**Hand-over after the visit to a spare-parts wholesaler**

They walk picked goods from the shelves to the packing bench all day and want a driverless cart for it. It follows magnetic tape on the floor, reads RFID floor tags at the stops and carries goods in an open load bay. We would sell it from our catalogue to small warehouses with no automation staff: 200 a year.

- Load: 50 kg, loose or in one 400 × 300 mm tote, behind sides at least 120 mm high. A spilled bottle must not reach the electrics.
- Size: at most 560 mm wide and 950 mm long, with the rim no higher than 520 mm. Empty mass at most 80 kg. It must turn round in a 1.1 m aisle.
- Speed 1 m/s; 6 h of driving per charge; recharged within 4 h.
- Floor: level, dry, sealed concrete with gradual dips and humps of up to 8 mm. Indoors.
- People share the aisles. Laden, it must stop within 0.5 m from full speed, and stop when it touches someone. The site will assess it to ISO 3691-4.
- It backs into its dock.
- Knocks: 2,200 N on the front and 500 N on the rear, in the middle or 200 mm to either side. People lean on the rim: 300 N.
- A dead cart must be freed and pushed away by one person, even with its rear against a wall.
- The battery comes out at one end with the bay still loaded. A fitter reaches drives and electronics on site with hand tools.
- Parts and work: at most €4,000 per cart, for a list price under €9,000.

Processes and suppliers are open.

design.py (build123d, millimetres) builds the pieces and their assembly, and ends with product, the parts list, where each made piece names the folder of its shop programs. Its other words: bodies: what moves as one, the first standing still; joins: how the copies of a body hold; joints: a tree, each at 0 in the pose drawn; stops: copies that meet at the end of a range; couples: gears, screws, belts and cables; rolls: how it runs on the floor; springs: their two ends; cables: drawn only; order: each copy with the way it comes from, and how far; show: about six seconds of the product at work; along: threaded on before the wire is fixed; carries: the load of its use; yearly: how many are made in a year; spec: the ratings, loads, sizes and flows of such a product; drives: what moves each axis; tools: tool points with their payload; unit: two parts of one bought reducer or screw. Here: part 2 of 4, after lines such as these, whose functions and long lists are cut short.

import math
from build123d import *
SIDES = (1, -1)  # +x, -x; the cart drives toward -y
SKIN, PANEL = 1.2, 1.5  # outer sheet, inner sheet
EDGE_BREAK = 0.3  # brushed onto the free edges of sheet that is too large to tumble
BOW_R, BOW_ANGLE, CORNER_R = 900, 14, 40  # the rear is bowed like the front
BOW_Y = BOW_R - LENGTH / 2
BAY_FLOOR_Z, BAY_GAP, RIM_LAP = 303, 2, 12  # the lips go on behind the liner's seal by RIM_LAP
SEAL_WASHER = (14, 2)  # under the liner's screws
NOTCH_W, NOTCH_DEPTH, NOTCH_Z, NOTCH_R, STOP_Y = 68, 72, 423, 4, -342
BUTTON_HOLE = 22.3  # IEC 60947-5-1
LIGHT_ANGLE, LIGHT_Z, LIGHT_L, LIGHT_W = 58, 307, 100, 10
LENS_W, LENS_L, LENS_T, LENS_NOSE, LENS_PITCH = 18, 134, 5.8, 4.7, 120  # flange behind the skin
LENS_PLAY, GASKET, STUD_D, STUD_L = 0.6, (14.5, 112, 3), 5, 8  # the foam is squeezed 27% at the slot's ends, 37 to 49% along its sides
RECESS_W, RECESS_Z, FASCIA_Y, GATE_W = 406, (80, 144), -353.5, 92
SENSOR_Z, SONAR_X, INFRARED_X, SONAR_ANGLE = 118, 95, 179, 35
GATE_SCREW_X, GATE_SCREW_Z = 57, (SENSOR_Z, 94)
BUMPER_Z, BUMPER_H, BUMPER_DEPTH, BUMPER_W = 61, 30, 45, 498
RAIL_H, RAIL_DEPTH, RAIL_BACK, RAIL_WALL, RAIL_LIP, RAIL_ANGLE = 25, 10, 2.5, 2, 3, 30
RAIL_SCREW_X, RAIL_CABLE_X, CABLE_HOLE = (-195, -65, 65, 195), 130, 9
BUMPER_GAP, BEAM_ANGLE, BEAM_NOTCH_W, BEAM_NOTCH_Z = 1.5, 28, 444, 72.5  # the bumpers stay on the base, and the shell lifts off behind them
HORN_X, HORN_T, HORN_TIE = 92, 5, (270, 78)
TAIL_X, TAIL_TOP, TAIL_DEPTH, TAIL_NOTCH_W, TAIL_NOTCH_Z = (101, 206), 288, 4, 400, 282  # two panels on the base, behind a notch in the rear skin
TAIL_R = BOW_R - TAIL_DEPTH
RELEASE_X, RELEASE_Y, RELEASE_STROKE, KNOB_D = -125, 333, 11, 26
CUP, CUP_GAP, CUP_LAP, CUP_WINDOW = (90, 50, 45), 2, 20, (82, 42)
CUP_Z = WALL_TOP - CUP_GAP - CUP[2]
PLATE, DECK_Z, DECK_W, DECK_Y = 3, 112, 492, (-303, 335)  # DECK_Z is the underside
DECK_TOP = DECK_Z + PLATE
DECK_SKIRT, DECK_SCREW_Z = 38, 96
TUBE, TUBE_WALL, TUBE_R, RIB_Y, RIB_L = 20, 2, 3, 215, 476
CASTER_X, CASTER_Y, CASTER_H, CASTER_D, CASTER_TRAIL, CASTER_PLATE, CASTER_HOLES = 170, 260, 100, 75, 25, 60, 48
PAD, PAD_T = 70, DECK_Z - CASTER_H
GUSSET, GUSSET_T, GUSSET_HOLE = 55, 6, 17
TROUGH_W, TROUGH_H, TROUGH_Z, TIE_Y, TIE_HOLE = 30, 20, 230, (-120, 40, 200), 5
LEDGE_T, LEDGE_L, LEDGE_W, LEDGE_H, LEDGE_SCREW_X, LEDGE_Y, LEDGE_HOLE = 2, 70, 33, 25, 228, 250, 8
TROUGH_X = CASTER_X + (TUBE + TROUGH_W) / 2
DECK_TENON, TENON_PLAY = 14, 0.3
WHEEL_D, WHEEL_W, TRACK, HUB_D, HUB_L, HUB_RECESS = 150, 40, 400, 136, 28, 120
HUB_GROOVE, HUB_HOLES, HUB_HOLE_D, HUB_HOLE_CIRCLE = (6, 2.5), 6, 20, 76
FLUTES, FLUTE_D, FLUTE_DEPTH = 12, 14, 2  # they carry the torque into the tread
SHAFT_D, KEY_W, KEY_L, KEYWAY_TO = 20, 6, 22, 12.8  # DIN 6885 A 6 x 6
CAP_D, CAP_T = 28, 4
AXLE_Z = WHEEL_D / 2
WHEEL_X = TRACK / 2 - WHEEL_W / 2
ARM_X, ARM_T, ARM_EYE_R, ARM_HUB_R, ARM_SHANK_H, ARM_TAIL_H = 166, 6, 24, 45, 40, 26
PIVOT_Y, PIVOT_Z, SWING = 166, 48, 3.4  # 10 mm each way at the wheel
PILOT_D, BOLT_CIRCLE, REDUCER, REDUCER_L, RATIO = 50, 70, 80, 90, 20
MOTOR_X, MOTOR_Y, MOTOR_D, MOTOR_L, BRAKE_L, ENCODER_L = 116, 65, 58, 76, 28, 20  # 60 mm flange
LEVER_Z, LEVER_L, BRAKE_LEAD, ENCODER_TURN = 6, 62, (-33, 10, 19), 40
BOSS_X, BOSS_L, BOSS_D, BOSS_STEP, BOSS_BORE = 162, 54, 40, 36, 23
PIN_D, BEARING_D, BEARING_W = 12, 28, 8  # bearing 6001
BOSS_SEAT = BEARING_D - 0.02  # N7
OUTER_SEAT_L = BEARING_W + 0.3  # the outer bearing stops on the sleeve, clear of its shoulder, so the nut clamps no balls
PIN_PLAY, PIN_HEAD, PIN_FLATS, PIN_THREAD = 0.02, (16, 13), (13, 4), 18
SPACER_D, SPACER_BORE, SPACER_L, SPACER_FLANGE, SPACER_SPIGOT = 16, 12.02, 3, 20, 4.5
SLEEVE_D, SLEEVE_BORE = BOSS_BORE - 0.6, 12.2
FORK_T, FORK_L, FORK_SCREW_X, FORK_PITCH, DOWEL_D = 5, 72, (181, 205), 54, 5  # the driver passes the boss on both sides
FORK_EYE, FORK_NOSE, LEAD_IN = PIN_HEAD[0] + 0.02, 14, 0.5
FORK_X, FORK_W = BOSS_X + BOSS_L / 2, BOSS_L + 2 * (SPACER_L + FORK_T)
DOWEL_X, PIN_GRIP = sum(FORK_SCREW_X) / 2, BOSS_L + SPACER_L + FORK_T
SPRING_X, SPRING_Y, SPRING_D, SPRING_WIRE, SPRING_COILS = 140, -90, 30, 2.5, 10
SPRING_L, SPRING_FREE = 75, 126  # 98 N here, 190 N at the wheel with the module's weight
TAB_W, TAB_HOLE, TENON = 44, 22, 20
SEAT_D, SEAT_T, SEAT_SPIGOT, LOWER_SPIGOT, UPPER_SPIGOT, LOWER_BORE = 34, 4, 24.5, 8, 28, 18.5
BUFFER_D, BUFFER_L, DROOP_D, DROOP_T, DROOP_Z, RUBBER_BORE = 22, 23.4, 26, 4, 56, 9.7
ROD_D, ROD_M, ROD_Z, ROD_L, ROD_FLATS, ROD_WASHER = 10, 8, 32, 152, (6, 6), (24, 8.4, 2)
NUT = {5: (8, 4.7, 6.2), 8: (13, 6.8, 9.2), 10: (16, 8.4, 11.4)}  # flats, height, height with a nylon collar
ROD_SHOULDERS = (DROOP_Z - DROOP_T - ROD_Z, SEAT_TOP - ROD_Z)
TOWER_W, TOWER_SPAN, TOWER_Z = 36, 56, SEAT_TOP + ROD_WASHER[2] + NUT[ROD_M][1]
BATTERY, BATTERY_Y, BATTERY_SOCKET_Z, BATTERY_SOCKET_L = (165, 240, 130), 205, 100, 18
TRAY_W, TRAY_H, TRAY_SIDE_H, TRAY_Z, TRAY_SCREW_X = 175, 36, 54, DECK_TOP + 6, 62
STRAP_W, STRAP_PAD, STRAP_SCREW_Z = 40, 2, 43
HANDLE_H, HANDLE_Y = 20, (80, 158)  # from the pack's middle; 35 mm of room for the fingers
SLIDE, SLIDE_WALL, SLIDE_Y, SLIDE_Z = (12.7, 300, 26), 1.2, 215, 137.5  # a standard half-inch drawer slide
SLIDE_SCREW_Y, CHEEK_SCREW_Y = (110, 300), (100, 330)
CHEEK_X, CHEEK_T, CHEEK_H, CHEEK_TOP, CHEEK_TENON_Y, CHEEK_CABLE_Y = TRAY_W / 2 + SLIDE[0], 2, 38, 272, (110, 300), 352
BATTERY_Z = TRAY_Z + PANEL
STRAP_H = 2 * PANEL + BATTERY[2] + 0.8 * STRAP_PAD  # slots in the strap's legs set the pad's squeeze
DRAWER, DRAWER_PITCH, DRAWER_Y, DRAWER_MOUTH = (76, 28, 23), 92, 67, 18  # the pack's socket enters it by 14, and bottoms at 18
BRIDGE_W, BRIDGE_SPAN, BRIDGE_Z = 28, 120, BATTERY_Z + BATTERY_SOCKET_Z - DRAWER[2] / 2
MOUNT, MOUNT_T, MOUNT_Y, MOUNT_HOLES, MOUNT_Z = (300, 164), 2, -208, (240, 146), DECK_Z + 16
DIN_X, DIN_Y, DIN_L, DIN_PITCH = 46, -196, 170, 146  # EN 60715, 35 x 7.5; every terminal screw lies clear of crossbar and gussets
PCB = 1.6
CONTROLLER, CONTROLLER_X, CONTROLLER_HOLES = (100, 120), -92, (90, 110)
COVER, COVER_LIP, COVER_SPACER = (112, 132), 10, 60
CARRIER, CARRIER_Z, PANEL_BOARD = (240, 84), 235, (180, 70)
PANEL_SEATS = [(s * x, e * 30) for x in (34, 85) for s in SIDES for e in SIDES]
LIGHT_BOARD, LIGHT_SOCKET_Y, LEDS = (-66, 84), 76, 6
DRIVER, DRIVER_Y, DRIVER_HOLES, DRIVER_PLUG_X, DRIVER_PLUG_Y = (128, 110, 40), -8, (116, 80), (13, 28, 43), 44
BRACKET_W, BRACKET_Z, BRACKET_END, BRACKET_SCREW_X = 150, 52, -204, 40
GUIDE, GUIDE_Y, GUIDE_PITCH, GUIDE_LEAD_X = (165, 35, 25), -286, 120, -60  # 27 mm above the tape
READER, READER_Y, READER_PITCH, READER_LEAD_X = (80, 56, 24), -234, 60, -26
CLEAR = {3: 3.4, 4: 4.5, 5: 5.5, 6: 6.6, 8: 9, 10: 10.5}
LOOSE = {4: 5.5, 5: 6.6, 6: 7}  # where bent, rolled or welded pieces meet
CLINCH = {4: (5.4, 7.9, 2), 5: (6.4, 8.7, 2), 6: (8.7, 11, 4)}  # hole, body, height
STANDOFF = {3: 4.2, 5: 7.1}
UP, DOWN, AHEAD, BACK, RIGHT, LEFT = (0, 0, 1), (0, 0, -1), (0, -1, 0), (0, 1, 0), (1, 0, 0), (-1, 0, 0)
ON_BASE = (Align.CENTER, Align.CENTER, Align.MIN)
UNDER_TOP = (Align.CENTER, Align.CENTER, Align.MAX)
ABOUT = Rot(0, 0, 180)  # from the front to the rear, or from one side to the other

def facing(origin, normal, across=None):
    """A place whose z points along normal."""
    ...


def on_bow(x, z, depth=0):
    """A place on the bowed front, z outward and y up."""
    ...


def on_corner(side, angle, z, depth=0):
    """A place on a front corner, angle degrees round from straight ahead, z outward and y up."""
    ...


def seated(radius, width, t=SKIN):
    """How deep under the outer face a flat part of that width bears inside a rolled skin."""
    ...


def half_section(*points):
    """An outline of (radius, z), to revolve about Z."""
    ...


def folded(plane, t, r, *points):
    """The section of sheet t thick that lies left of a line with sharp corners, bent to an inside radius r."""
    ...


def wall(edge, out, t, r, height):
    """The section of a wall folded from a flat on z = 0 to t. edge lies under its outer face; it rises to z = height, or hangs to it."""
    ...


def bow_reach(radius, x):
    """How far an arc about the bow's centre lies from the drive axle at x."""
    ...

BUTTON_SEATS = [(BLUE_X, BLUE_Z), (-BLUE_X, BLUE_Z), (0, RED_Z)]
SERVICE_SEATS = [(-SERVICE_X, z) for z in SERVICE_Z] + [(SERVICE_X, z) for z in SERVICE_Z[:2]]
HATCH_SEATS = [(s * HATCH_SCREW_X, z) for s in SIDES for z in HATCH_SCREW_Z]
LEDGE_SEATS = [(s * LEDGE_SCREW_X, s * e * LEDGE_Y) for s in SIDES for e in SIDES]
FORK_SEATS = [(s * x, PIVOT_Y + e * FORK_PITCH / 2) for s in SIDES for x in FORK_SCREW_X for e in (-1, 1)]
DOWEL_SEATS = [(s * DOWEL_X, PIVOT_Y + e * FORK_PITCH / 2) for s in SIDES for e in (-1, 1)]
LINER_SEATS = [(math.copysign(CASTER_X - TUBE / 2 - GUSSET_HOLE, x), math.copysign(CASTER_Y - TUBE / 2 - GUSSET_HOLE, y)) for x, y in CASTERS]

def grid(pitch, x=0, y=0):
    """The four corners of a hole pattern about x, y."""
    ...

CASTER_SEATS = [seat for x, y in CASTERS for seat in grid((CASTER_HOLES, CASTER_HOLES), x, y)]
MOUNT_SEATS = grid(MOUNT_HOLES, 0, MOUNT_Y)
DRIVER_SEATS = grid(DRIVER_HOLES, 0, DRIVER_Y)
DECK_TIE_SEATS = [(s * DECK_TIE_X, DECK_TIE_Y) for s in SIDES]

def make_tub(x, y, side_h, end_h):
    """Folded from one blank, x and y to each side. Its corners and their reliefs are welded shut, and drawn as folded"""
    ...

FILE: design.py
def make_battery_cheek():
    """Tenoned into the deck beside the battery: it carries a slide and stays a tail panel; x is the cart's y, y the height"""
    front, rear, low = SLIDE_Y - SLIDE[1] / 2, bow_reach(TAIL_R - PANEL, CHEEK_X + CHEEK_T), DECK_TOP + CHEEK_H
    with BuildPart() as part:
        with BuildSketch():
            Polygon((front, DECK_TOP), (rear, DECK_TOP), (rear, CHEEK_TOP), (rear - 20, CHEEK_TOP), (rear - 80, low), (front, low), align=None)
            with Locations(*[(y, DECK_TOP) for y in CHEEK_TENON_Y]):
                Rectangle(DECK_TENON, 2 * PLATE)
            for seats, d in (([(y, SLIDE_Z) for y in CHEEK_SCREW_Y], CLINCH[4][0]), ([(CHEEK_CABLE_Y, BATTERY_Z + BATTERY_SOCKET_Z)], CABLE_HOLE)):
                with Locations(*seats):
                    Circle(d / 2, mode=Mode.SUBTRACT)
        extrude(amount=CHEEK_T)
    return part.part


def make_tube(length):
    """Square tube 20 x 20 x 2 along z"""
    with BuildPart() as part:
        with BuildSketch():
            RectangleRounded(TUBE, TUBE, TUBE_R)
            RectangleRounded(TUBE - 2 * TUBE_WALL, TUBE - 2 * TUBE_WALL, TUBE_R - TUBE_WALL, mode=Mode.SUBTRACT)
        extrude(amount=length / 2, both=True)
    return part.part


def make_post():
    return make_tube(BAY_FLOOR_Z - TUBE - DECK_TOP)


def make_long_bar():
    return make_tube(2 * CASTER_Y + TUBE)


def make_crossbar():
    return make_tube(2 * CASTER_X - TUBE)


def make_rib():
    return make_tube(RIB_L)


def make_spine():
    return make_tube(2 * RIB_Y - TUBE)


def make_release_post():
    return make_tube(CUP_Z + CUP_LAP - DECK_TOP)


def make_release_cup():
    """Holds the brake release below the rim, and catches what falls through the window over it"""
    with BuildPart() as part:
        add(make_tub(CUP[0] / 2, CUP[1] / 2, CUP[2], CUP[2]))
        Hole(BUTTON_HOLE / 2)
    return part.part


def make_tube_plug():
    """Bought plug for the open end of a tube; its gripping ribs are drawn as one tight wall"""
    with BuildPart() as part:
        with BuildSketch():
            RectangleRounded(TUBE, TUBE, TUBE_R)
        extrude(amount=3)
        with BuildSketch():
            RectangleRounded(TUBE - 2 * TUBE_WALL + 0.04, TUBE - 2 * TUBE_WALL + 0.04, 1.5)
            Rectangle(12, 12, mode=Mode.SUBTRACT)
        extrude(amount=-11)
    return part.part


def make_caster_pad():
    """Tapped pad under each post, with a vent for it"""
    with BuildPart() as part:
        with BuildSketch():
            RectangleRounded(PAD, PAD, 5)
            Circle(6, mode=Mode.SUBTRACT)
        extrude(amount=PAD_T)
        with GridLocations(CASTER_HOLES, CASTER_HOLES, 2, 2):
            Hole(3)
    return part.part


def make_gusset():
    """Corner plate of the top frame, tapped for the liner"""
    with BuildPart() as part:
        with BuildSketch():
            Polygon((5, 0), (GUSSET, 0), (GUSSET, 8), (8, GUSSET), (0, GUSSET), (0, 5), align=None)
        extrude(amount=GUSSET_T)
        with Locations((GUSSET_HOLE, GUSSET_HOLE)):
            Hole(2.5)
    return part.part


def make_trough():
    """Cable trough from post to post: power on one side, signals on the other"""
    with BuildPart() as part:
        extrude(folded(Plane.XZ, PANEL, PANEL, (-TROUGH_W / 2, TROUGH_H), (-TROUGH_W / 2, 0), (TROUGH_W / 2, 0), (TROUGH_W / 2, TROUGH_H)), CASTER_Y + TUBE / 2 + 5, both=True)
        with Locations(*[(0, y) for y in TIE_Y]):
            Hole(TIE_HOLE / 2)
    return part.part


def make_cable_tie(width, sheet, cable=5):
    """Push-mount tie, drawn closed round the cables; z = 0 is the face of the sheet"""
    r = TIE_HOLE / 2 - 0.1
    with BuildPart() as part:
        with BuildSketch(Plane.XZ):
            with Locations((0, cable / 2 + 1)):
                RectangleRounded(width, cable + 2, 2)
                RectangleRounded(width - 2, cable, 1, mode=Mode.SUBTRACT)
        extrude(amount=2.5, both=True)
        revolve(half_section((0, 0), (r, 0), (r, -sheet), (r + 0.7, -sheet), (1.5, -sheet - 4), (0, -sheet - 4)), Axis.Z)
    return part.part


def make_plug_bridge():
    """Tenoned into the deck before the battery, it carries its plug"""
    half, high = BRIDGE_SPAN / 2 + PLATE, BRIDGE_Z - DECK_TOP
    with BuildPart() as part:
        extrude(folded(Plane.XZ, PLATE, PLATE, (half, 0), (half, high), (-half, high), (-half, 0)), BRIDGE_W / 2, both=True)
        with GridLocations(BRIDGE_SPAN + PLATE, 0, 2, 1):
            Box(PLATE, DECK_TENON, PLATE, align=UNDER_TOP)
        with GridLocations(DRAWER_PITCH, 0, 2, 1):
            Hole(CLINCH[4][0] / 2, 2 * high)
    return part.part


def make_spring_tower():
    """Stands on the deck astride the spring and holds its rod"""
    half, high = TOWER_SPAN / 2 + PLATE, TOWER_Z + PLATE - DECK_TOP
    with BuildPart() as part:
        extrude(folded(Plane.YZ, PLATE, PLATE, (half, 0), (half, high), (-half, high), (-half, 0)), TOWER_W / 2, both=True)
        Hole(CLEAR[ROD_M] / 2, 2 * high)
    return part.part


# ---------------------------------------------------------------- drive module; z runs outward along the axles, x toward the rear

def make_rocker_arm(brushed=True):
    """The same for both sides: a dropped eye for the boss, seat for the reducer, tail for the spring tab"""
    eye, tail = Vector(PIVOT_Y, PIVOT_Z - AXLE_Z), TAB_W / 2 + 4 - SPRING_Y
    with BuildPart() as part:
        with BuildSketch() as outline:
            Circle(ARM_HUB_R)
            with Locations(eye):
                Circle(ARM_EYE_R)
            with Locations(Rot(0, 0, math.degrees(math.atan2(eye.Y, eye.X)))):
                Rectangle(eye.length, ARM_SHANK_H, align=(Align.MIN, Align.CENTER))
            Rectangle(tail, ARM_TAIL_H, align=(Align.MAX, Align.CENTER))
            fillet([v for v in outline.vertices() if -tail < v.X < eye.X and abs(v.Y) > 1], 20)
            fillet(outline.vertices().group_by(Axis.X)[0], 6)
            Circle(PILOT_D / 2 + 0.15, mode=Mode.SUBTRACT)
            with PolarLocations(BOLT_CIRCLE / 2, 4, 45):
                Circle(CLEAR[6] / 2, mode=Mode.SUBTRACT)
            with Locations(eye):
                Circle(BOSS_STEP / 2 + 0.15, mode=Mode.SUBTRACT)
            with Locations((SPRING_Y, 0)):
                Rectangle(TENON + TENON_PLAY, ARM_T + TENON_PLAY, mode=Mode.SUBTRACT)
        extrude(amount=ARM_T)
        if brushed:
            chamfer([edge for face in part.faces().filter_by(Plane.XY) for edge in face.outer_wire().edges()], EDGE_BREAK)
    return part.part


def make_spring_tab():
    """Tenoned into the arm's tail; the lower spring seat sits in its hole"""
    root, half = ARM_X - SPRING_X, TAB_W / 2
    with BuildPart() as part:
        with BuildSketch() as outline:
            Polygon((-half, -half), (root, -half), (root, -TENON / 2), (root + ARM_T, -TENON / 2), (root + ARM_T, TENON / 2), (root, TENON / 2), (root, half), (-half, half), align=None)
            fillet(outline.vertices().group_by(Axis.X)[0], 10)
            Circle(TAB_HOLE / 2, mode=Mode.SUBTRACT)
        extrude(amount=ARM_T / 2, both=True)
    return part.part


def make_pivot_boss():
    """Two tight seats for bearings 6001, bored after welding"""
    step, seat, c = ARM_X + ARM_T - BOSS_X, BOSS_SEAT / 2, 0.5
    with BuildPart() as part:
        revolve(half_section((seat + c, 0), (BOSS_STEP / 2 - c, 0), (BOSS_STEP / 2, c), (BOSS_STEP / 2, step), (BOSS_D / 2, step), (BOSS_D / 2, BOSS_L - c), (BOSS_D / 2 - c, BOSS_L), (seat + c, BOSS_L),
                             (seat, BOSS_L - c), (seat, BOSS_L - OUTER_SEAT_L), (BOSS_BORE / 2, BOSS_L - OUTER_SEAT_L), (BOSS_BORE / 2, BEARING_W), (seat, BEARING_W), (seat, c)), Axis.Z)
    return part.part


def pin_outline():
    """The pivot pin from the middle of its tip to the middle of its head; z = 0 under the head."""
    shank, head, tip = (PIN_D - PIN_PLAY) / 2, (PIN_HEAD[0] - PIN_PLAY) / 2, PIN_GRIP + PIN_THREAD
    return [(0, tip), (4, tip), (5, tip - 1), (5, PIN_GRIP - 1), (shank - 0.5, PIN_GRIP - 1), (shank, PIN_GRIP - 1.5), (shank, 0),
            (head - 0.4, 0), (head, -0.4), (head, -PIN_HEAD[1]), (0, -PIN_HEAD[1])]


def make_pivot_pin():
    """Its head slides in the fork's inner leg, so the nut clamps the bearings to the outer leg whatever the fork's width"""
    with BuildPart() as part:
        revolve(half_section(*pin_outline()), Axis.Z)
        with Locations(*[(0, s * (PIN_FLATS[0] / 2 + 2), -PIN_HEAD[1]) for s in SIDES]):
            Box(PIN_HEAD[0], 4, PIN_FLATS[1], align=ON_BASE, mode=Mode.SUBTRACT)
    return part.part


def make_ring(outside, bore, length):
    with BuildPart() as part:
        with BuildSketch():
            Circle(outside / 2)
            Circle(bore / 2, mode=Mode.SUBTRACT)
        extrude(amount=length)
    return part.part


def spacer_outline():
    """From the mouth of the bore at the bearing, round the outside, to the bore at the spigot's end."""
    bore, spigot, end = SPACER_BORE / 2, FORK_EYE / 2 + 0.015, SPACER_L + SPACER_SPIGOT
    return [(bore, LEAD_IN), (bore + LEAD_IN, 0), (SPACER_D / 2, 0), (SPACER_D / 2, 1), (SPACER_FLANGE / 2, 1), (SPACER_FLANGE / 2, SPACER_L),
            (spigot, SPACER_L), (spigot, end - LEAD_IN), (spigot - LEAD_IN, end), (bore, end)]


def make_pivot_spacer():
    """A flanged bush, pressed into the fork's outer eye: it carries the pin and bears on an inner ring"""
    with BuildPart() as part:
        revolve(half_section(*spacer_outline()), Axis.Z)
    return part.part


def sleeve_outline():
    """One end of the sleeve, from its bore to its outside."""
    return [(SLEEVE_BORE / 2, LEAD_IN), (SLEEVE_BORE / 2 + LEAD_IN, 0), (SPACER_D / 2, 0), (SLEEVE_D / 2, 3)]


def make_pivot_sleeve():
    """Between the two inner rings, so that the nut doesn't load the balls; the boss's bore centres it for the pin"""
    end = sleeve_outline()
    with BuildPart() as part:
        revolve(half_section(*end, *[(r, BOSS_L - 2 * BEARING_W - z) for r, z in end[::-1]]), Axis.Z)
    return part.part


def make_pivot_bracket():
    """A fork that is dowelled and screwed under the deck; its eyes are reamed in line. z = 0 is its top"""
    half, drop = FORK_W / 2, DECK_Z - PIVOT_Z
    end = -drop - FORK_NOSE
    with BuildPart() as part:
        extrude(folded(Plane.XZ, FORK_T, FORK_T, (half, end), (half, 0), (-half, 0), (-half, end)), FORK_L / 2, both=True)
        with BuildSketch(Plane.YZ) as legs:  # tapered, clear of the caster's swing
            side = [(FORK_L / 2, 0), (FORK_L / 2, -4 * FORK_T), (FORK_NOSE, end)]
            Polygon(*side, *[(-y, z) for y, z in side[::-1]], align=None)
            fillet(legs.vertices().group_by(Axis.Y)[0], 10)
        extrude(amount=half, both=True, mode=Mode.INTERSECT)
        with Locations(*[facing((s * half, 0, -drop), (s, 0, 0)) for s in SIDES]):
            CounterSinkHole(FORK_EYE / 2, FORK_EYE / 2 + LEAD_IN, 2 * FORK_T, 90)
        for xs, d in ((FORK_SCREW_X, LOOSE[6]), ([DOWEL_X], DOWEL_D - 0.02)):
            with Locations(*[(x - FORK_X, e * FORK_PITCH / 2) for x in xs for e in SIDES]):
                Hole(d / 2, 2 * FORK_T)
    return part.part


def hub_rim():
    """The hub's rim from its inner face outward, with the groove that holds the tread sideways."""
    r, near, far = HUB_D / 2, (WHEEL_W - HUB_GROOVE[0]) / 2, (WHEEL_W + HUB_GROOVE[0]) / 2
    return [(r, 0), (r, near), (r - HUB_GROOVE[1], near), (r - HUB_GROOVE[1], far), (r, far), (r, WHEEL_W)]


def flutes():
    """Round the rim, from its inner face to the groove."""
    with BuildSketch() as sketch:
        with PolarLocations((HUB_D + FLUTE_D) / 2 - FLUTE_DEPTH, FLUTES):
            Circle(FLUTE_D / 2)
        Circle(HUB_D / 2 + 1, mode=Mode.INTERSECT)
    return sketch.sketch


def make_wheel_hub():
    """Dished hub with a 20 H7 bore, a DIN 6885 keyway and a fluted rim"""
    bore, dish = SHAFT_D / 2 + 0.01, HUB_RECESS / 2
    with BuildPart() as part:
        revolve(half_section((bore + 0.5, 0), *hub_rim(), (dish + 1, WHEEL_W), (dish, WHEEL_W - 1), (dish, HUB_L), (bore, HUB_L), (bore, 0.5)), Axis.Z)
        extrude(flutes(), WHEEL_W / 2, mode=Mode.SUBTRACT)
        with PolarLocations(HUB_HOLE_CIRCLE / 2, HUB_HOLES):
            Hole(HUB_HOLE_D / 2)
        Box(KEYWAY_TO, KEY_W, 3 * WHEEL_W, align=(Align.MIN, Align.CENTER, Align.CENTER), mode=Mode.SUBTRACT)
    return part.part


def make_tread():
    """Polyurethane, moulded onto the blasted and primed hub and into its flutes"""
    with BuildPart() as part:
        revolve(half_section(*hub_rim()[::-1], (WHEEL_D / 2, 0), (WHEEL_D / 2, WHEEL_W)), Axis.Z)
        fillet(part.edges().filter_by(GeomType.CIRCLE).group_by(SortBy.RADIUS)[-1], 3)
        extrude(flutes(), WHEEL_W / 2)
    return part.part


def make_wheel_cap():
    """Draws the hub against the shaft's shoulder"""
    return make_ring(CAP_D, CLEAR[6], CAP_T)


def lower_seat_outline():
    return [(LOWER_BORE / 2, SEAT_T + LOWER_SPIGOT), (SEAT_SPIGOT / 2 - LEAD_IN, SEAT_T + LOWER_SPIGOT), (SEAT_SPIGOT / 2, SEAT_T + LOWER_SPIGOT - LEAD_IN), (SEAT_SPIGOT / 2, SEAT_T), (SEAT_D / 2, SEAT_T), (SEAT_D / 2, 0),
            (TAB_HOLE / 2 - 0.15, 0), (TAB_HOLE / 2 - 0.15, 1.5 - ARM_T), (TAB_HOLE / 2 - 0.65, 1 - ARM_T), (LOWER_BORE / 2, 1 - ARM_T)]


def make_lower_seat():
    """Rides on the tab; its bore leaves the rod room to tilt"""
    with BuildPart() as part:
        revolve(half_section(*lower_seat_outline()), Axis.Z)
    return part.part


def upper_seat_outline():
    return [(ROD_D / 2 + 0.1, SEAT_T + UPPER_SPIGOT), (SEAT_SPIGOT / 2 - 1, SEAT_T + UPPER_SPIGOT), (SEAT_SPIGOT / 2, SEAT_T + UPPER_SPIGOT - 1), (SEAT_SPIGOT / 2, SEAT_T), (SEAT_D / 2, SEAT_T), (SEAT_D / 2, 0), (ROD_D / 2 + 0.1, 0)]


def make_upper_seat():
    """Lies under the preload nut; its long spigot guides the spring and backs the buffer"""
    with BuildPart() as part:
        revolve(half_section(*upper_seat_outline()), Axis.Z)
    return part.part


def make_spring():
    """Coil spring at its fitted length"""
    return make_ring(SPRING_D, SPRING_D - 2 * SPRING_WIRE, SPRING_L)


def make_buffer():
    """Bump stop, cut from rubber tube that grips the rod"""
    return make_ring(BUFFER_D, RUBBER_BORE, BUFFER_L)


def make_droop_pad():
    """Ends the rocker's droop"""
    return make_ring(DROOP_D, RUBBER_BORE, DROOP_T)


def rod_outline():
    """One end of the guide rod for each shoulder, from its tip."""
    r = ROD_M / 2
    return [[(r - 0.8, tip), (r, tip + 0.8 * way), (r, shoulder), (ROD_D / 2, shoulder)] for tip, way, shoulder in zip((0, ROD_L), (1, -1), ROD_SHOULDERS)]


def make_guide_rod():
    """M8 at both ends. Its shoulders set preload and droop, and two flats hold it against the nuts"""
    lower, upper = rod_outline()
    with BuildPart() as part:
        revolve(half_section((0, 0), *lower, *upper[::-1], (0, ROD_L)), Axis.Z)
        with GridLocations(0, ROD_FLATS[0] + 4, 1, 2):
            Box(ROD_D, 4, ROD_FLATS[1], align=ON_BASE, mode=Mode.SUBTRACT)
    return part.part


# The bought gearmotor. Reducer parts stand on its mounting face, motor parts on the motor's flange
INPUT = facing((MOTOR_Y, 0, MOTOR_X - ARM_X), RIGHT, UP)
SHOULDER = WHEEL_X - ARM_X
SHAFT_END = SHOULDER + HUB_L - 0.5
BRAKE_Z, ENCODER_Z, MOTOR_LEAD = MOTOR_L, MOTOR_L + BRAKE_L, 40


def make_reducer_case():
    with BuildPart() as part:
        with BuildSketch():
            RectangleRounded(REDUCER, REDUCER, 10)
        extrude(amount=-REDUCER_L)
        Cylinder(PILOT_D / 2, 5, align=ON_BASE)
        with BuildSketch(Plane(INPUT)):
            Circle(MOTOR_D / 2)
        extrude(amount=REDUCER / 2 - MOTOR_Y)
        with BuildSketch(Plane(INPUT)):
            RectangleRounded(60, 60, 5)
        extrude(amount=-8)
        revolve(half_section((0, 5), (17.5, 5), (17.5, -2), (23.5, -2), (23.5, -14), (20, -14), (20, -17), (33, -17), (33, -74), (21, -74), (21, -86), (0, -86)), Axis.Z, mode=Mode.SUBTRACT)
        with Locations(INPUT):
            Cylinder(16, 45, align=UNDER_TOP, mode=Mode.SUBTRACT)
            Cylinder(25, 3, align=UNDER_TOP, mode=Mode.SUBTRACT)
        with PolarLocations(BOLT_CIRCLE / 2, 4, 45):
            Hole(3, 13)
    return part.part


def make_reducer_output():
    """Output shaft with its crown wheel."""
    with BuildPart() as part:
        revolve(half_section((0, -85.5), (10, -85.5), (10, -74), (12.5, -74), (12.5, -36), (20, -36), (20, -40), (31, -36.5), (31, -26), (15, -22), (15, -14), (12.5, -14), (12.5, SHOULDER),
                             (SHAFT_D / 2, SHOULDER), (SHAFT_D / 2, SHAFT_END - 1), (SHAFT_D / 2 - 1, SHAFT_END), (3, SHAFT_END), (3, SHAFT_END - 16), (0, SHAFT_END - 16)), Axis.Z)
        with BuildSketch(Plane.YZ.offset(SHAFT_D / 2 - 3.5)):
            with Locations((0, SHOULDER + HUB_L / 2)):
                SlotOverall(KEY_L, KEY_W, rotation=90)
        extrude(amount=KEY_W, mode=Mode.SUBTRACT)
    return part.part


def make_key():
    """DIN 6885 A."""
    with BuildPart() as part:
        with BuildSketch():
            SlotOverall(KEY_L, KEY_W)
        extrude(amount=KEY_W)
    return part.part


def make_reducer_input():
    with BuildPart() as part:
        revolve(half_section((0, -45), (9, -45), (12.5, -34), (8, -31), (8, -28), (14, -28), (14, -5), (7, -5), (7, -25), (0, -25)), Axis.Z)
    return part.part


def make_motor_housing():
    """With its flange screws and the gland of its power lead."""
    with BuildPart() as part:
        with BuildSketch():
            RectangleRounded(60, 60, 5)
        extrude(amount=6)
        Cylinder(MOTOR_D / 2, MOTOR_L, align=ON_BASE)
        Cylinder(25, 2.5, align=UNDER_TOP)
        with Locations((0, 0, 6)):
            with PolarLocations(BOLT_CIRCLE / 2, 4, 45):
                Cylinder(3.5, 4, align=ON_BASE)
        with Locations(facing((0, 0, MOTOR_LEAD), LEFT)):
            Cylinder(7, MOTOR_D / 2 + 7, align=ON_BASE)
        revolve(half_section((0, -3), (8, -3), (8, 0), (16, 0), (16, 9), (26, 9), (26, MOTOR_L - 9), (11, MOTOR_L - 9), (11, MOTOR_L - 2), (5, MOTOR_L - 2), (5, MOTOR_L), (0, MOTOR_L)), Axis.Z, mode=Mode.SUBTRACT)
    return part.part


def make_motor_stator():
    """Twelve wound teeth."""
    with BuildPart() as part:
        with BuildSketch():
            Circle(26)
            Circle(14.5, mode=Mode.SUBTRACT)
            with PolarLocations(19.5, 12):
                SlotOverall(7, 3, mode=Mode.SUBTRACT)
        extrude(amount=MOTOR_L - 30)
    return part.part


def make_motor_rotor():
    with BuildPart() as part:
        revolve(half_section((0, -25), (7, -25), (7, -1), (7.5, -1), (7.5, 9), (9, 9), (9, 15), (14, 15), (14, MOTOR_L - 15), (5.5, MOTOR_L - 15), (5.5, MOTOR_L - 9), (4, MOTOR_L - 9), (4, ENCODER_Z + 12), (0, ENCODER_Z + 12)), Axis.Z)
    return part.part


def make_brake_magnet():
    """Spring-applied, 0.5 N m, released by 24 V or by its lever; an arm at its back takes the Bowden cable's sheath."""
    with BuildPart() as part:
        revolve(half_section((23, 0), (28, 0), (28, BRAKE_L), (5, BRAKE_L), (5, 7), (23, 7)), Axis.Z)
        with Locations(facing(BRAKE_LEAD, RIGHT)):
            Cylinder(3.5, 10, align=ON_BASE)
        with Locations((-26, 0, BRAKE_L)):
            Box(LEVER_L - 20, 12, 3, align=(Align.MAX, Align.CENTER, Align.MAX))
        with Locations((-LEVER_L, 0, BRAKE_L)):
            Hole(1.25, 3)
        with Locations(*[facing((0, s * 28, LEVER_Z), (0, s, 0)) for s in SIDES]):
            Hole(2.05, 3)
    return part.part


def make_brake_lever():
    """The brake's hand release: a stirrup on two pins, which lifts the armature; z = 0 is the pins' axis."""
    with BuildPart() as part:
        with BuildSketch():
            Circle(31.2)
            Circle(29.2, mode=Mode.SUBTRACT)
            with Locations((4, 0)):
                Rectangle(40, 80, align=(Align.MIN, Align.CENTER), mode=Mode.SUBTRACT)
            with Locations((-30, 0)):
                Rectangle(LEVER_L - 26, 6, align=(Align.MAX, Align.CENTER))
        extrude(amount=3, both=True)
        with Locations(*[facing((0, s * 25.5, 0), (0, s, 0)) for s in SIDES]):
            Cylinder(2, 4.5, align=ON_BASE)
    return part.part


def make_encoder_cover():
    """1000 lines."""
    with BuildPart() as part:
        revolve(half_section((18, 0), (20, 0), (20, ENCODER_L - 2), (18, ENCODER_L), (0, ENCODER_L), (0, ENCODER_L - 2), (18, ENCODER_L - 2)), Axis.Z)
        with Locations(facing((-19, 0, ENCODER_L / 2), LEFT)):
            Cylinder(4.5, 7, align=ON_BASE)
    return part.part


# A bought plate caster; z = 0 is the floor under the swivel, and the wheel trails toward +y

def make_caster_plate():
    with BuildPart() as part:
        with BuildSketch(Plane.XY.offset(CASTER_H)):
            RectangleRounded(CASTER_PLATE, CASTER_PLATE, 6)
            with GridLocations(CASTER_HOLES, CASTER_HOLES, 2, 2):
                Circle(CLEAR[6] / 2, mode=Mode.SUBTRACT)
        extrude(amount=-3)
        revolve(half_section((0, CASTER_H - 3), (24, CASTER_H - 3), (24, CASTER_H - 8), (6, CASTER_H - 8), (6, CASTER_H - 17.1), (16, CASTER_H - 17.1), (14, CASTER_H - 21), (0, CASTER_H - 21)), Axis.Z)
    return part.part


def make_caster_fork():
    axle, top = CASTER_D / 2, CASTER_H - 8.05
    with BuildPart() as part:
        revolve(half_section((6.05, top), (23, top), (26, top - 3), (26, top - 9), (6.05, top - 9)), Axis.Z)
        with BuildSketch(Plane.YZ.offset(14), Plane.YZ.offset(-16.5)):
            Polygon((-17, top - 8), (-14, top - 26), (CASTER_TRAIL - 8, axle - 6), (CASTER_TRAIL + 10, axle), (22, top - 24), (17, top - 8), align=None)
            with Locations((CASTER_TRAIL, axle)):
                Circle(10)
        extrude(amount=2.5)
        with Locations(facing((0, CASTER_TRAIL, axle), RIGHT)):
            Cylinder(4, 33)
            with Locations((0, 0, 17.5), (0, 0, -17.5)):
                Cylinder(6.5, 2)
            with Locations((0, 0, 13.55), (0, 0, -13.55)):
                Cylinder(7, 1)
    return part.part


def make_caster_wheel():
    r = CASTER_D / 2
    side = [(4.05, 13), (12, 13), (14, 7), (r - 12, 7), (r - 10, 12.5), (r, 12.5)]
    with BuildPart() as part:
        revolve(half_section(*[(x, -z) for x, z in side], *side[::-1]), Axis.Z)
        fillet(part.edges().filter_by(GeomType.CIRCLE).group_by(SortBy.RADIUS)[-1], 5)
    return part.part


# ---------------------------------------------------------------- battery and electrics

def make_slide_member(inner):
    """A channel of the telescopic slide: its back lies on x = 0 and its flanges point to +x. Middle member, balls, stop and lever stay undrawn"""
    wide, length, high = SLIDE
    high -= (2 * SLIDE_WALL + 0.1) * inner
    with BuildPart() as part:
        with BuildSketch(Plane.XZ):
            Rectangle(wide - 3, high, align=(Align.MIN, Align.CENTER))
            with Locations((SLIDE_WALL, 0)):
                Rectangle(wide, high - 2 * SLIDE_WALL, align=(Align.MIN, Align.CENTER), mode=Mode.SUBTRACT)
        extrude(amount=length / 2, both=True)
        with Locations(*[facing((0, y - SLIDE_Y, 0), LEFT) for y in (SLIDE_SCREW_Y if inner else CHEEK_SCREW_Y)]):
            Hole(CLEAR[4] / 2, 2 * SLIDE_WALL)
    return part.part


def make_battery_tray():
    """Walls all round the pack, and two tabs that are screwed to the deck's rear skirt"""
    x, y, bend, lip = TRAY_W / 2, BATTERY[1] / 2 + PANEL + 1, 2 * PANEL, TRAY_SCREW_X - 18
    tab = DECK_Y[1] - BATTERY_Y + PANEL
    with BuildPart() as part:
        Box(2 * (x - bend), 2 * (y - bend), PANEL, align=ON_BASE)
        extrude(wall((0, -y, 0), AHEAD, PANEL, PANEL, TRAY_H), x - bend - 2, both=True)
        extrude(wall((0, y, 0), BACK, PANEL, PANEL, TRAY_H), lip, both=True)
        for s in SIDES:
            extrude(wall((s * x, 0, 0), (s, 0, 0), PANEL, PANEL, TRAY_SIDE_H), y - bend - 2, both=True)
            with Locations((s * TRAY_SCREW_X, y - bend)):
                Box(28, tab - y, PANEL, align=(Align.CENTER, Align.MIN, Align.MIN))
            extrude(wall((s * TRAY_SCREW_X, tab, 0), BACK, PANEL, PANEL, DECK_SCREW_Z - 8 - TRAY_Z), 14, both=True)
            with Locations(facing((s * TRAY_SCREW_X, tab, DECK_SCREW_Z - TRAY_Z), BACK)):
                Hole(LOOSE[5] / 2, 2 * PANEL)
            with Locations(*[facing((s * x, *seat), (s, 0, 0)) for seat in [(0, STRAP_SCREW_Z)] + [(u - BATTERY_Y, SLIDE_Z - TRAY_Z) for u in SLIDE_SCREW_Y]]):
                Hole(CLINCH[4][0] / 2, 2 * PANEL)
    return part.part


def make_tray_handle():
    """A bow of flat bar, spot-welded to the tray's sides: the pack is drawn out of its plug by it"""
    x, (start, grip) = TRAY_W / 2 + PLATE, HANDLE_Y
    with BuildPart() as part:
        extrude(folded(Plane.XY, PLATE, PLATE, (x, start), (x, grip), (-x, grip), (-x, start)), HANDLE_H / 2, both=True)
    return part.part


def make_battery_strap():
    """Holds the pack down through a rubber pad; z = 0 is the tray's underside"""
    x, top, foot = TRAY_W / 2 + PANEL, STRAP_H, STRAP_SCREW_Z - 10
    with BuildPart() as part:
        extrude(folded(Plane.XZ, PANEL, PANEL, (x, foot), (x, top), (-x, top), (-x, foot)), STRAP_W / 2, both=True)
        with BuildSketch(Plane.YZ):
            with Locations((0, STRAP_SCREW_Z)):
                SlotOverall(CLEAR[4] + 4, CLEAR[4], rotation=90)
        extrude(amount=TRAY_W, both=True, mode=Mode.SUBTRACT)
    return part.part


def make_strap_pad():
    """Between strap and pack"""
    with BuildPart() as part:
        with BuildSketch():
            RectangleRounded(BATTERY[0] - 20, STRAP_W - 4, 3)
        extrude(amount=STRAP_PAD)
    return part.part

def make_battery():
    """With its blind-mate socket for power and data in front, its charge socket behind, and a carrying strap on top"""
    with BuildPart() as part:
        Box(*BATTERY, align=ON_BASE)
        fillet(part.edges().filter_by(Axis.Z), 6)
        chamfer(part.edges().filter_by(Plane.XY), 2)
        for x, y, w, length in ((0, -1, DRAWER[0] - 8, BATTERY_SOCKET_L), (50, 1, 18, 8)):
            with Locations((x, y * (BATTERY[1] + length) / 2, BATTERY_SOCKET_Z)):
                Box(w, length, 16)
        top = BATTERY[2]
        with BuildSketch(Plane.XZ.offset(-STRAP_W / 2 - 5)):
            Polygon((-75, top), (-65, top), (-45, top + 14), (45, top + 14), (65, top), (75, top), (46, top + 16), (-46, top + 16), align=None)
        extrude(amount=-20)
    return part.part


def make_drawer_plug():
    """Blind-mate plug on a footed base; its insert floats 2 mm, and its mouth leads the pack's socket in"""
    w, length, h = DRAWER
    with BuildPart() as part:
        Box(*DRAWER, align=ON_BASE)
        Box(DRAWER_PITCH + 14, 20, 4, align=ON_BASE)
        with GridLocations(DRAWER_PITCH, 0, 2, 1):
            Hole(CLEAR[4] / 2)
        with BuildSketch(Plane.XZ.offset(-length / 2)):
            with Locations((0, h / 2)):
                Rectangle(w - 3.5, h - 2.5)
        extrude(amount=DRAWER_MOUTH, taper=6, mode=Mode.SUBTRACT)
    return part.part


def make_electrical_plate():
    """Wired on the bench, then set on four standoffs"""
    with BuildPart() as part:
        with BuildSketch():
            RectangleRounded(*MOUNT, 6)
            for seats, d in ((grid(MOUNT_HOLES), CLEAR[5]), (grid(CONTROLLER_HOLES, CONTROLLER_X), STANDOFF[3]), ([(DIN_X + s * DIN_PITCH / 2, DIN_Y - MOUNT_Y) for s in SIDES], CLINCH[4][0])):
                with Locations(*seats):
                    Circle(d / 2, mode=Mode.SUBTRACT)
        extrude(amount=MOUNT_T)
    return part.part


def make_din_rail():
    """EN 60715 top-hat rail; z = 0 is its top"""
    half = [(13.5, -7.5), (13.5, -1), (17.5, -1), (17.5, 0), (12.5, 0), (12.5, -6.5)]
    with BuildPart() as part:
        with BuildSketch(Plane.YZ):
            Polygon(*half, *[(-y, z) for y, z in half[::-1]], align=None)
        extrude(amount=DIN_L / 2, both=True)
        with GridLocations(DIN_PITCH, 0, 2, 1):
            Hole(CLEAR[4] / 2)
    return part.part


def make_module(width, length, height):
    """A stepped case for the 35 mm rail, with hooks under the rail's edges and a terminal ledge at each end"""
    y = length / 2
    half = [(17.5, 0), (17.5, -1), (16.9, -1), (17.5, -4), (y, -4), (y, height * 0.6), (y * 0.6, height * 0.6), (y * 0.6, height)]
    with BuildPart() as part:
        with BuildSketch(Plane.YZ):
            Polygon(*half, *[(-u, z) for u, z in half[::-1]], align=None)
        extrude(amount=width / 2, both=True)
        with Locations((0, 0, height * 0.6)):
            with GridLocations(11, 1.6 * y, max(int(width / 11), 1), 2):  # terminal screws
                Hole(2, 3)
    return part.part


def make_board(size, holes):
    with BuildPart() as part:
        with BuildSketch():
            RectangleRounded(*size, 3)
            with Locations(*holes):
                Circle(1.6, mode=Mode.SUBTRACT)
        extrude(amount=PCB)
    return part.part


def make_controller_board():
    """Guidance, CAN and radio; the shell's one loom plugs in here"""
    return make_board(CONTROLLER, grid(CONTROLLER_HOLES))


def make_board_cover():
    """Roof over the controller board, with a drip edge all round; the leads leave under it"""
    x, y, bend = COVER[0] / 2, COVER[1] / 2, 2 * PANEL
    with BuildPart() as part:
        Box(2 * (x - bend), 2 * (y - bend), PANEL, align=ON_BASE)
        for s in SIDES:
            extrude(wall((s * x, 0, 0), (s, 0, 0), PANEL, PANEL, PANEL - COVER_LIP), y - bend - 2, both=True)
            extrude(wall((0, s * y, 0), (0, s, 0), PANEL, PANEL, PANEL - COVER_LIP), x - bend - 2, both=True)
        with Locations(*grid(CONTROLLER_HOLES)):
            Hole(CLEAR[3] / 2)
    return part.part


def make_panel_board():
    """Gathers stop button, sensors, buttons, lamps and display into one loom"""
    return make_board(PANEL_BOARD, PANEL_SEATS)


def make_light_board():
    """Six lamps behind a corner lens"""
    with BuildPart() as part:
        with BuildSketch():
            with Locations((0, sum(LIGHT_BOARD) / 2)):
                RectangleRounded(LENS_W, LIGHT_BOARD[1] - LIGHT_BOARD[0], 2)
            with GridLocations(0, LENS_PITCH, 1, 2):
                Circle(1.6, mode=Mode.SUBTRACT)
        extrude(amount=PCB)
    return part.part


def make_driver():
    """Dual motor driver on a flanged heat plate, with its keyed plugs on top"""
    w, length, h = DRIVER
    with BuildPart() as part:
        Box(w, length, 4, align=ON_BASE)
        with GridLocations(*DRIVER_HOLES, 2, 2):
            Hole(CLEAR[4] / 2)
        Box(w - 24, length, h, align=ON_BASE)
        with Locations((0, 0, h)):
            with GridLocations(9, 0, 10, 1):
                Box(4, 60, 10, mode=Mode.SUBTRACT)
        motors = [(s * x, -DRIVER_PLUG_Y, h) for s in SIDES for x in DRIVER_PLUG_X]
        with Locations(*motors, *[(x, DRIVER_PLUG_Y, h) for x in (*DRIVER_PLUG_X[1:], -DRIVER_PLUG_X[1])]):
            Box(13, 14, 8, align=ON_BASE)
    return part.part


def make_sensor_bracket():
    """Hangs from the deck's front skirt by two slots, which set the guide sensor's height"""
    front, top = DECK_Y[0] - PLATE, DECK_SCREW_Z + 12 - BRACKET_Z
    with BuildPart() as part:
        extrude(folded(Plane.YZ, PLATE, PLATE, (front, top), (front, 0), (BRACKET_END, 0)), BRACKET_W / 2, both=True)
        with BuildSketch(Plane.XZ.offset(-DECK_Y[0])):
            with Locations(*[(s * BRACKET_SCREW_X, DECK_SCREW_Z - BRACKET_Z) for s in SIDES]):
                SlotOverall(11, CLEAR[5], rotation=90)
        extrude(amount=PLATE, mode=Mode.SUBTRACT)
        with Locations(*[(s * pitch / 2, y) for pitch, y in ((GUIDE_PITCH, GUIDE_Y), (READER_PITCH, READER_Y)) for s in SIDES]):
            Hole(CLEAR[4] / 2, 2 * PLATE)
    return part.part


def make_floor_sensor(size, pitch, lead):
    """Guide sensor or tag reader, hung by two M4 holes; lead: x and side of its cable gland"""
    with BuildPart() as part:
        Box(*size, align=UNDER_TOP)
        fillet(part.edges().filter_by(Axis.Z), 4)
        with GridLocations(pitch, 0, 2, 1):
            Hole(2, 10)
        with Locations(facing((lead[0], lead[1] * size[1] / 2, -size[2] / 2), (0, lead[1], 0))):
            Cylinder(5, 5, align=ON_BASE)
    return part.part


# ---------------------------------------------------------------- standard parts

def make_screw(d, length, button=False):
    """ISO 4762 cap screw, or ISO 7380 button head."""
    head, high, key = ({4: (7.6, 2.2, 2.5), 5: (9.5, 2.75, 3)} if button else {3: (5.5, 3, 2.5), 4: (7, 4, 3), 5: (8.5, 5, 4), 6: (10, 6, 5)})[d]
    crown = [(head / 2, 0.15 * high), (0.45 * head, 0.4 * high), (0.2 * head, high)] if button else [(head / 2, 0.9 * high), (0.45 * head, high)]
    with BuildPart() as part:
        revolve(half_section((0, -length), (0.4 * d, -length), (d / 2, 0.1 * d - length), (d / 2, 0), (head / 2, 0), *crown, (0, high)), Axis.Z)
        with BuildSketch(Plane.XY.offset(high)):
            RegularPolygon(key / 2, 6, major_radius=False)
        extrude(amount=-0.55 * high, mode=Mode.SUBTRACT)
    return part.part


def make_shell_screw():
    """M6 x 12 cap screw with a captive washer, ISO 10644; z = 0 is under the washer."""
    with BuildPart() as part:
        add(make_screw(6, 12).moved(Pos(0, 0, 1.6)))
        Cylinder(6, 1.6, align=ON_BASE)
    return part.part


def make_liner_screw():
    """M5 x 10 button head with a captive sealing washer, drawn as tightened; z = 0 is under the washer"""
    with BuildPart() as part:
        add(make_screw(5, 10, True).moved(Pos(0, 0, SEAL_WASHER[1])))
        Cylinder(SEAL_WASHER[0] / 2, SEAL_WASHER[1], align=ON_BASE)
    return part.part


def make_cover_spacer():
    """M3 hexagon spacer: its stud holds the board down, and its tapped end carries the cover"""
    with BuildPart() as part:
        with BuildSketch():
            RegularPolygon(2.75, 6, major_radius=False)
        extrude(amount=COVER_SPACER)
        Cylinder(1.5, 8, align=UNDER_TOP)
        with Locations((0, 0, COVER_SPACER)):
            Hole(1.5, 10)
    return part.part


def make_nut(d, locking=False):
    """ISO 4032, or ISO 7040 with its nylon collar."""
    flats, high, collar = NUT[d]
    with BuildPart() as part:
        with BuildSketch():
            RegularPolygon(flats / 2, 6, major_radius=False)
        extrude(amount=high)
        if locking:
            Cylinder(0.44 * flats, collar, align=ON_BASE)
        Hole(d / 2)
    return part.part


def make_clinch_nut(d):
    hole, body, high = CLINCH[d]
    with BuildPart() as part:
        revolve(half_section((d / 2, -0.9), (hole / 2, -0.9), (hole / 2, 0), (body / 2, 0), (body / 2, high), (d / 2, high)), Axis.Z)
    return part.part


def make_dowel():
    """ISO 2338."""
    with BuildPart() as part:
        Cylinder(DOWEL_D / 2, 8, align=ON_BASE)
        chamfer(part.edges().filter_by(GeomType.CIRCLE), 0.5)
    return part.part


# ---------------------------------------------------------------- places

ENDS = (Location(), ABOUT)
FLIP = Rot(180, 0, 0)
DRIVES = [Pos(0, 0, AXLE_Z) * Rot(0, turn, 0) for turn in (0, 180)]  # the left gearmotor is the right one turned over
SPRINGS = [Pos(s * SPRING_X, SPRING_Y) for s in SIDES]
MOUNT_TOP = MOUNT_Z + MOUNT_T
CARRIER_Y = BOW_Y - math.sqrt((BOW_R - SKIN) ** 2 - CARRIER[0] ** 2 / 4)
ON_CARRIER = facing((0, CARRIER_Y, CARRIER_Z), BACK, LEFT)
ON_PANEL_BOARD = ON_CARRIER * Pos(0, 0, 8)
ON_CONTROLLER = Pos(CONTROLLER_X, MOUNT_Y, MOUNT_Z + 10)
ON_SPACERS = ON_CONTROLLER * Pos(0, 0, PCB + COVER_SPACER)
LENSES = [on_corner(s, LIGHT_ANGLE, LIGHT_Z, SKIN + STUD_L - LENS_T) for s in SIDES]
GASKETS = [p * Pos(0, 0, -0.3) for p in LENSES]  # drawn at its free thickness, so it reaches into lens and skin
LIGHT_BOARDS = [p * Pos(0, 0, -LENS_T - PCB) for p in LENSES]
SONARS = [facing((x, FASCIA_Y + (0 if x else PANEL), SENSOR_Z), AHEAD, RIGHT) for x in (SONAR_X, 0, -SONAR_X)]
INFRAREDS = [facing((s * INFRARED_X, FASCIA_Y, SENSOR_Z), AHEAD, RIGHT) for s in SIDES]
CORNER_SONARS = [on_corner(s, SONAR_ANGLE, SENSOR_Z) for s in SIDES]
BUTTONS = [on_bow(*p) for p in BUTTON_SEATS]
SERVICES = [ABOUT * on_bow(*p, TAIL_DEPTH) for p in SERVICE_SEATS]
ISOLATOR, MAIN_FUSE, CHARGE_SOCKET, ANTENNA, SOUNDER = SERVICES
RELEASE = facing((RELEASE_X, RELEASE_Y, CUP_Z + PANEL), UP, BACK)
RELEASE_POST = Pos(RELEASE_X, RELEASE_Y - (CUP[1] + TUBE) / 2)
STOP = Pos(0, STOP_Y, NOTCH_Z)


def axle(x):
    """On both wheels' axles: z outward at x, x toward the rear."""
    return [d * facing((x, 0, 0), RIGHT, BACK) for d in DRIVES]


def pivot(x):
    """On both rockers' pivots: z outward at x."""
    return [facing((s * x, PIVOT_Y, PIVOT_Z), (s, 0, 0), BACK) for s in SIDES]


def upright(x, t, z=0):
    """For a flat piece t thick that stands lengthwise at x on both sides: its x toward the rear, its y up."""
    return [facing((u, 0, z), RIGHT, BACK) for u in (x, -x - t)]


def motor(z):
    """On both motors' axes, z from the flange."""
    return [p * INPUT * Pos(0, 0, z) for p in axle(ARM_X)]


def each(places, *moves):
    return [p * m for p in places for m in moves]


def at(seats, z, normal=UP):
    return [facing((x, y, z), normal) for x, y in seats]


def sunk(places, depth):
    return each(places, Pos(0, 0, -depth))


BOLTS = list(PolarLocations(BOLT_CIRCLE / 2, 4, 45))
STUD_SEATS = [Pos(0, e * LENS_PITCH / 2) for e in SIDES]
GATE_SCREWS = [facing((s * GATE_SCREW_X, FASCIA_Y, z), AHEAD) for s in SIDES for z in GATE_SCREW_Z]
RAIL_SEATS = each(ENDS, *[on_bow(x, BUMPER_Z, -BUMPER_GAP) for x in RAIL_SCREW_X])
RAIL_HOLES = each(ENDS, on_bow(RAIL_CABLE_X, BUMPER_Z, -BUMPER_GAP))
HATCH_PLACES = [ABOUT * on_bow(*p, TAIL_DEPTH) for p in HATCH_SEATS]
ENCODERS = [p * Rot(0, 0, -s * ENCODER_TURN) for p, s in zip(motor(ENCODER_Z), SIDES)]  # both leads point inward and down
SLIDE_SEATS = [facing((s * TRAY_W / 2, y, SLIDE_Z), (s, 0, 0)) for s in SIDES for y in SLIDE_SCREW_Y]
CHEEK_SEATS = [facing((s * CHEEK_X, y, SLIDE_Z), (-s, 0, 0)) for s in SIDES for y in CHEEK_SCREW_Y]
CHEEK_GROMMET = facing((CHEEK_X, CHEEK_CABLE_Y, BATTERY_Z + BATTERY_SOCKET_Z), RIGHT)
BRACKET_SEATS = [facing((s * BRACKET_SCREW_X, DECK_Y[0], DECK_SCREW_Z), AHEAD) for s in SIDES]
TRAY_SEATS = [facing((s * TRAY_SCREW_X, DECK_Y[1], DECK_SCREW_Z), BACK) for s in SIDES]
STRAP_SEATS = [facing((s * TRAY_W / 2, BATTERY_Y, TRAY_Z + STRAP_SCREW_Z), (s, 0, 0)) for s in SIDES]
DRAWER_SEATS = [(s * DRAWER_PITCH / 2, DRAWER_Y) for s in SIDES]
DIN_SEATS = [(DIN_X + s * DIN_PITCH / 2, DIN_Y) for s in SIDES]

# Where each fastener sits; it comes in along its own z
PLACES = {
    "Caster screw": at(CASTER_SEATS, CASTER_H - 3, DOWN),
    "Tube plug": [facing((s * CASTER_X, e * (CASTER_Y + TUBE / 2), BAY_FLOOR_Z - TUBE / 2), (0, e, 0), RIGHT) for s in SIDES for e in SIDES] + [RELEASE_POST * Pos(0, 0, CUP_Z + CUP_LAP)],
    "Bracket nut": at(FORK_SEATS, DECK_TOP),
    "Bracket screw": at(FORK_SEATS, DECK_Z - FORK_T, DOWN),
    "Dowel": at(DOWEL_SEATS, DECK_Z - FORK_T),
    "Reducer screw": each(axle(ARM_X + ARM_T), *BOLTS),
    "Wheel screw": axle(WHEEL_X + HUB_L + CAP_T),
    "Skirt nut": each(sunk(BRACKET_SEATS + TRAY_SEATS, PLATE), FLIP),
    "Hanger screw": sunk(BRACKET_SEATS, -PLATE),
    "Floor sensor screw": at([(s * pitch / 2, y) for pitch, y in ((GUIDE_PITCH, GUIDE_Y), (READER_PITCH, READER_Y)) for s in SIDES], BRACKET_Z + PLATE),
    "Deck nut": at(DRIVER_SEATS, DECK_Z, DOWN),
    "Bridge nut": at(DRAWER_SEATS, BRIDGE_Z - PLATE, DOWN),
    "Plug screw": at(DRAWER_SEATS, BRIDGE_Z + 4),
    "Cable tie": [Pos(s * TROUGH_X, y, TROUGH_Z + PANEL) for s in SIDES for y in TIE_Y],
    "Horn tie": [facing((HORN_X + HORN_T, -HORN_TIE[0], HORN_TIE[1]), RIGHT, UP)],
    "Deck tie": [facing((x, y, DECK_Z), DOWN, RIGHT) for x, y in DECK_TIE_SEATS],
    "Cheek nut": each(sunk(CHEEK_SEATS, CHEEK_T), FLIP),
    "Cheek screw": sunk(CHEEK_SEATS, -SLIDE_WALL),
    "Slide nut": each(sunk(SLIDE_SEATS, PANEL), FLIP),
    "Slide screw": sunk(SLIDE_SEATS, -SLIDE_WALL),
    "Driver screw": at(DRIVER_SEATS, DECK_TOP + 4),
    "Plate standoff": at(MOUNT_SEATS, DECK_Z),
    "Plate screw": at(MOUNT_SEATS, MOUNT_TOP),
    "DIN nut": at(DIN_SEATS, MOUNT_Z, DOWN),
    "DIN screw": at(DIN_SEATS, MOUNT_TOP + 1),
    "Controller standoff": at(grid(CONTROLLER_HOLES, CONTROLLER_X, MOUNT_Y), MOUNT_Z),
    "Cover spacer": each([ON_CONTROLLER], *at(grid(CONTROLLER_HOLES), PCB)),
    "Controller screw": each([ON_SPACERS], *at(grid(CONTROLLER_HOLES), PANEL)),
    "Panel standoff": each([ON_CARRIER], *at(PANEL_SEATS, 0)),
    "Panel board screw": each([ON_PANEL_BOARD], *at(PANEL_SEATS, PCB)),
    "Strap nut": each(sunk(STRAP_SEATS, PANEL), FLIP),
    "Strap screw": sunk(STRAP_SEATS, -PANEL),
    "Tray screw": sunk(TRAY_SEATS, -PANEL),
    "Ledge nut": at(LEDGE_SEATS, DECK_TOP + LEDGE_T),
    "Shell screw": at(LEDGE_SEATS, DECK_Z, DOWN),
    "Liner screw": at(LINER_SEATS, BAY_FLOOR_Z + PANEL),
    "Gate nut": each(sunk(GATE_SCREWS, 2 * PANEL), FLIP),
    "Gate screw": GATE_SCREWS,
    "Rail nut": each(sunk(RAIL_SEATS, TUBE), FLIP),
    "Rail screw": sunk(RAIL_SEATS, -RAIL_BACK),
    "Hatch nut": each(sunk(HATCH_PLACES, PANEL), FLIP),
    "Hatch screw": sunk(HATCH_PLACES, -SKIN),
    "Light stud": each([on_corner(s, LIGHT_ANGLE, LIGHT_Z, SKIN) for s in SIDES], *STUD_SEATS),
    "Light screw": each(each(LIGHT_BOARDS, *STUD_SEATS), FLIP),
    "Panel nut": sunk(BUTTONS, seated(BOW_R, 26)) + sunk([STOP], SKIN) + sunk(SERVICES, seated(TAIL_R, 26, PANEL)) + sunk([RELEASE], PANEL),
    "Sonar nut": sunk(SONARS, PANEL) + sunk(CORNER_SONARS, seated(CORNER_R, 21)),
    "Infrared nut": sunk(INFRAREDS, PANEL),
}
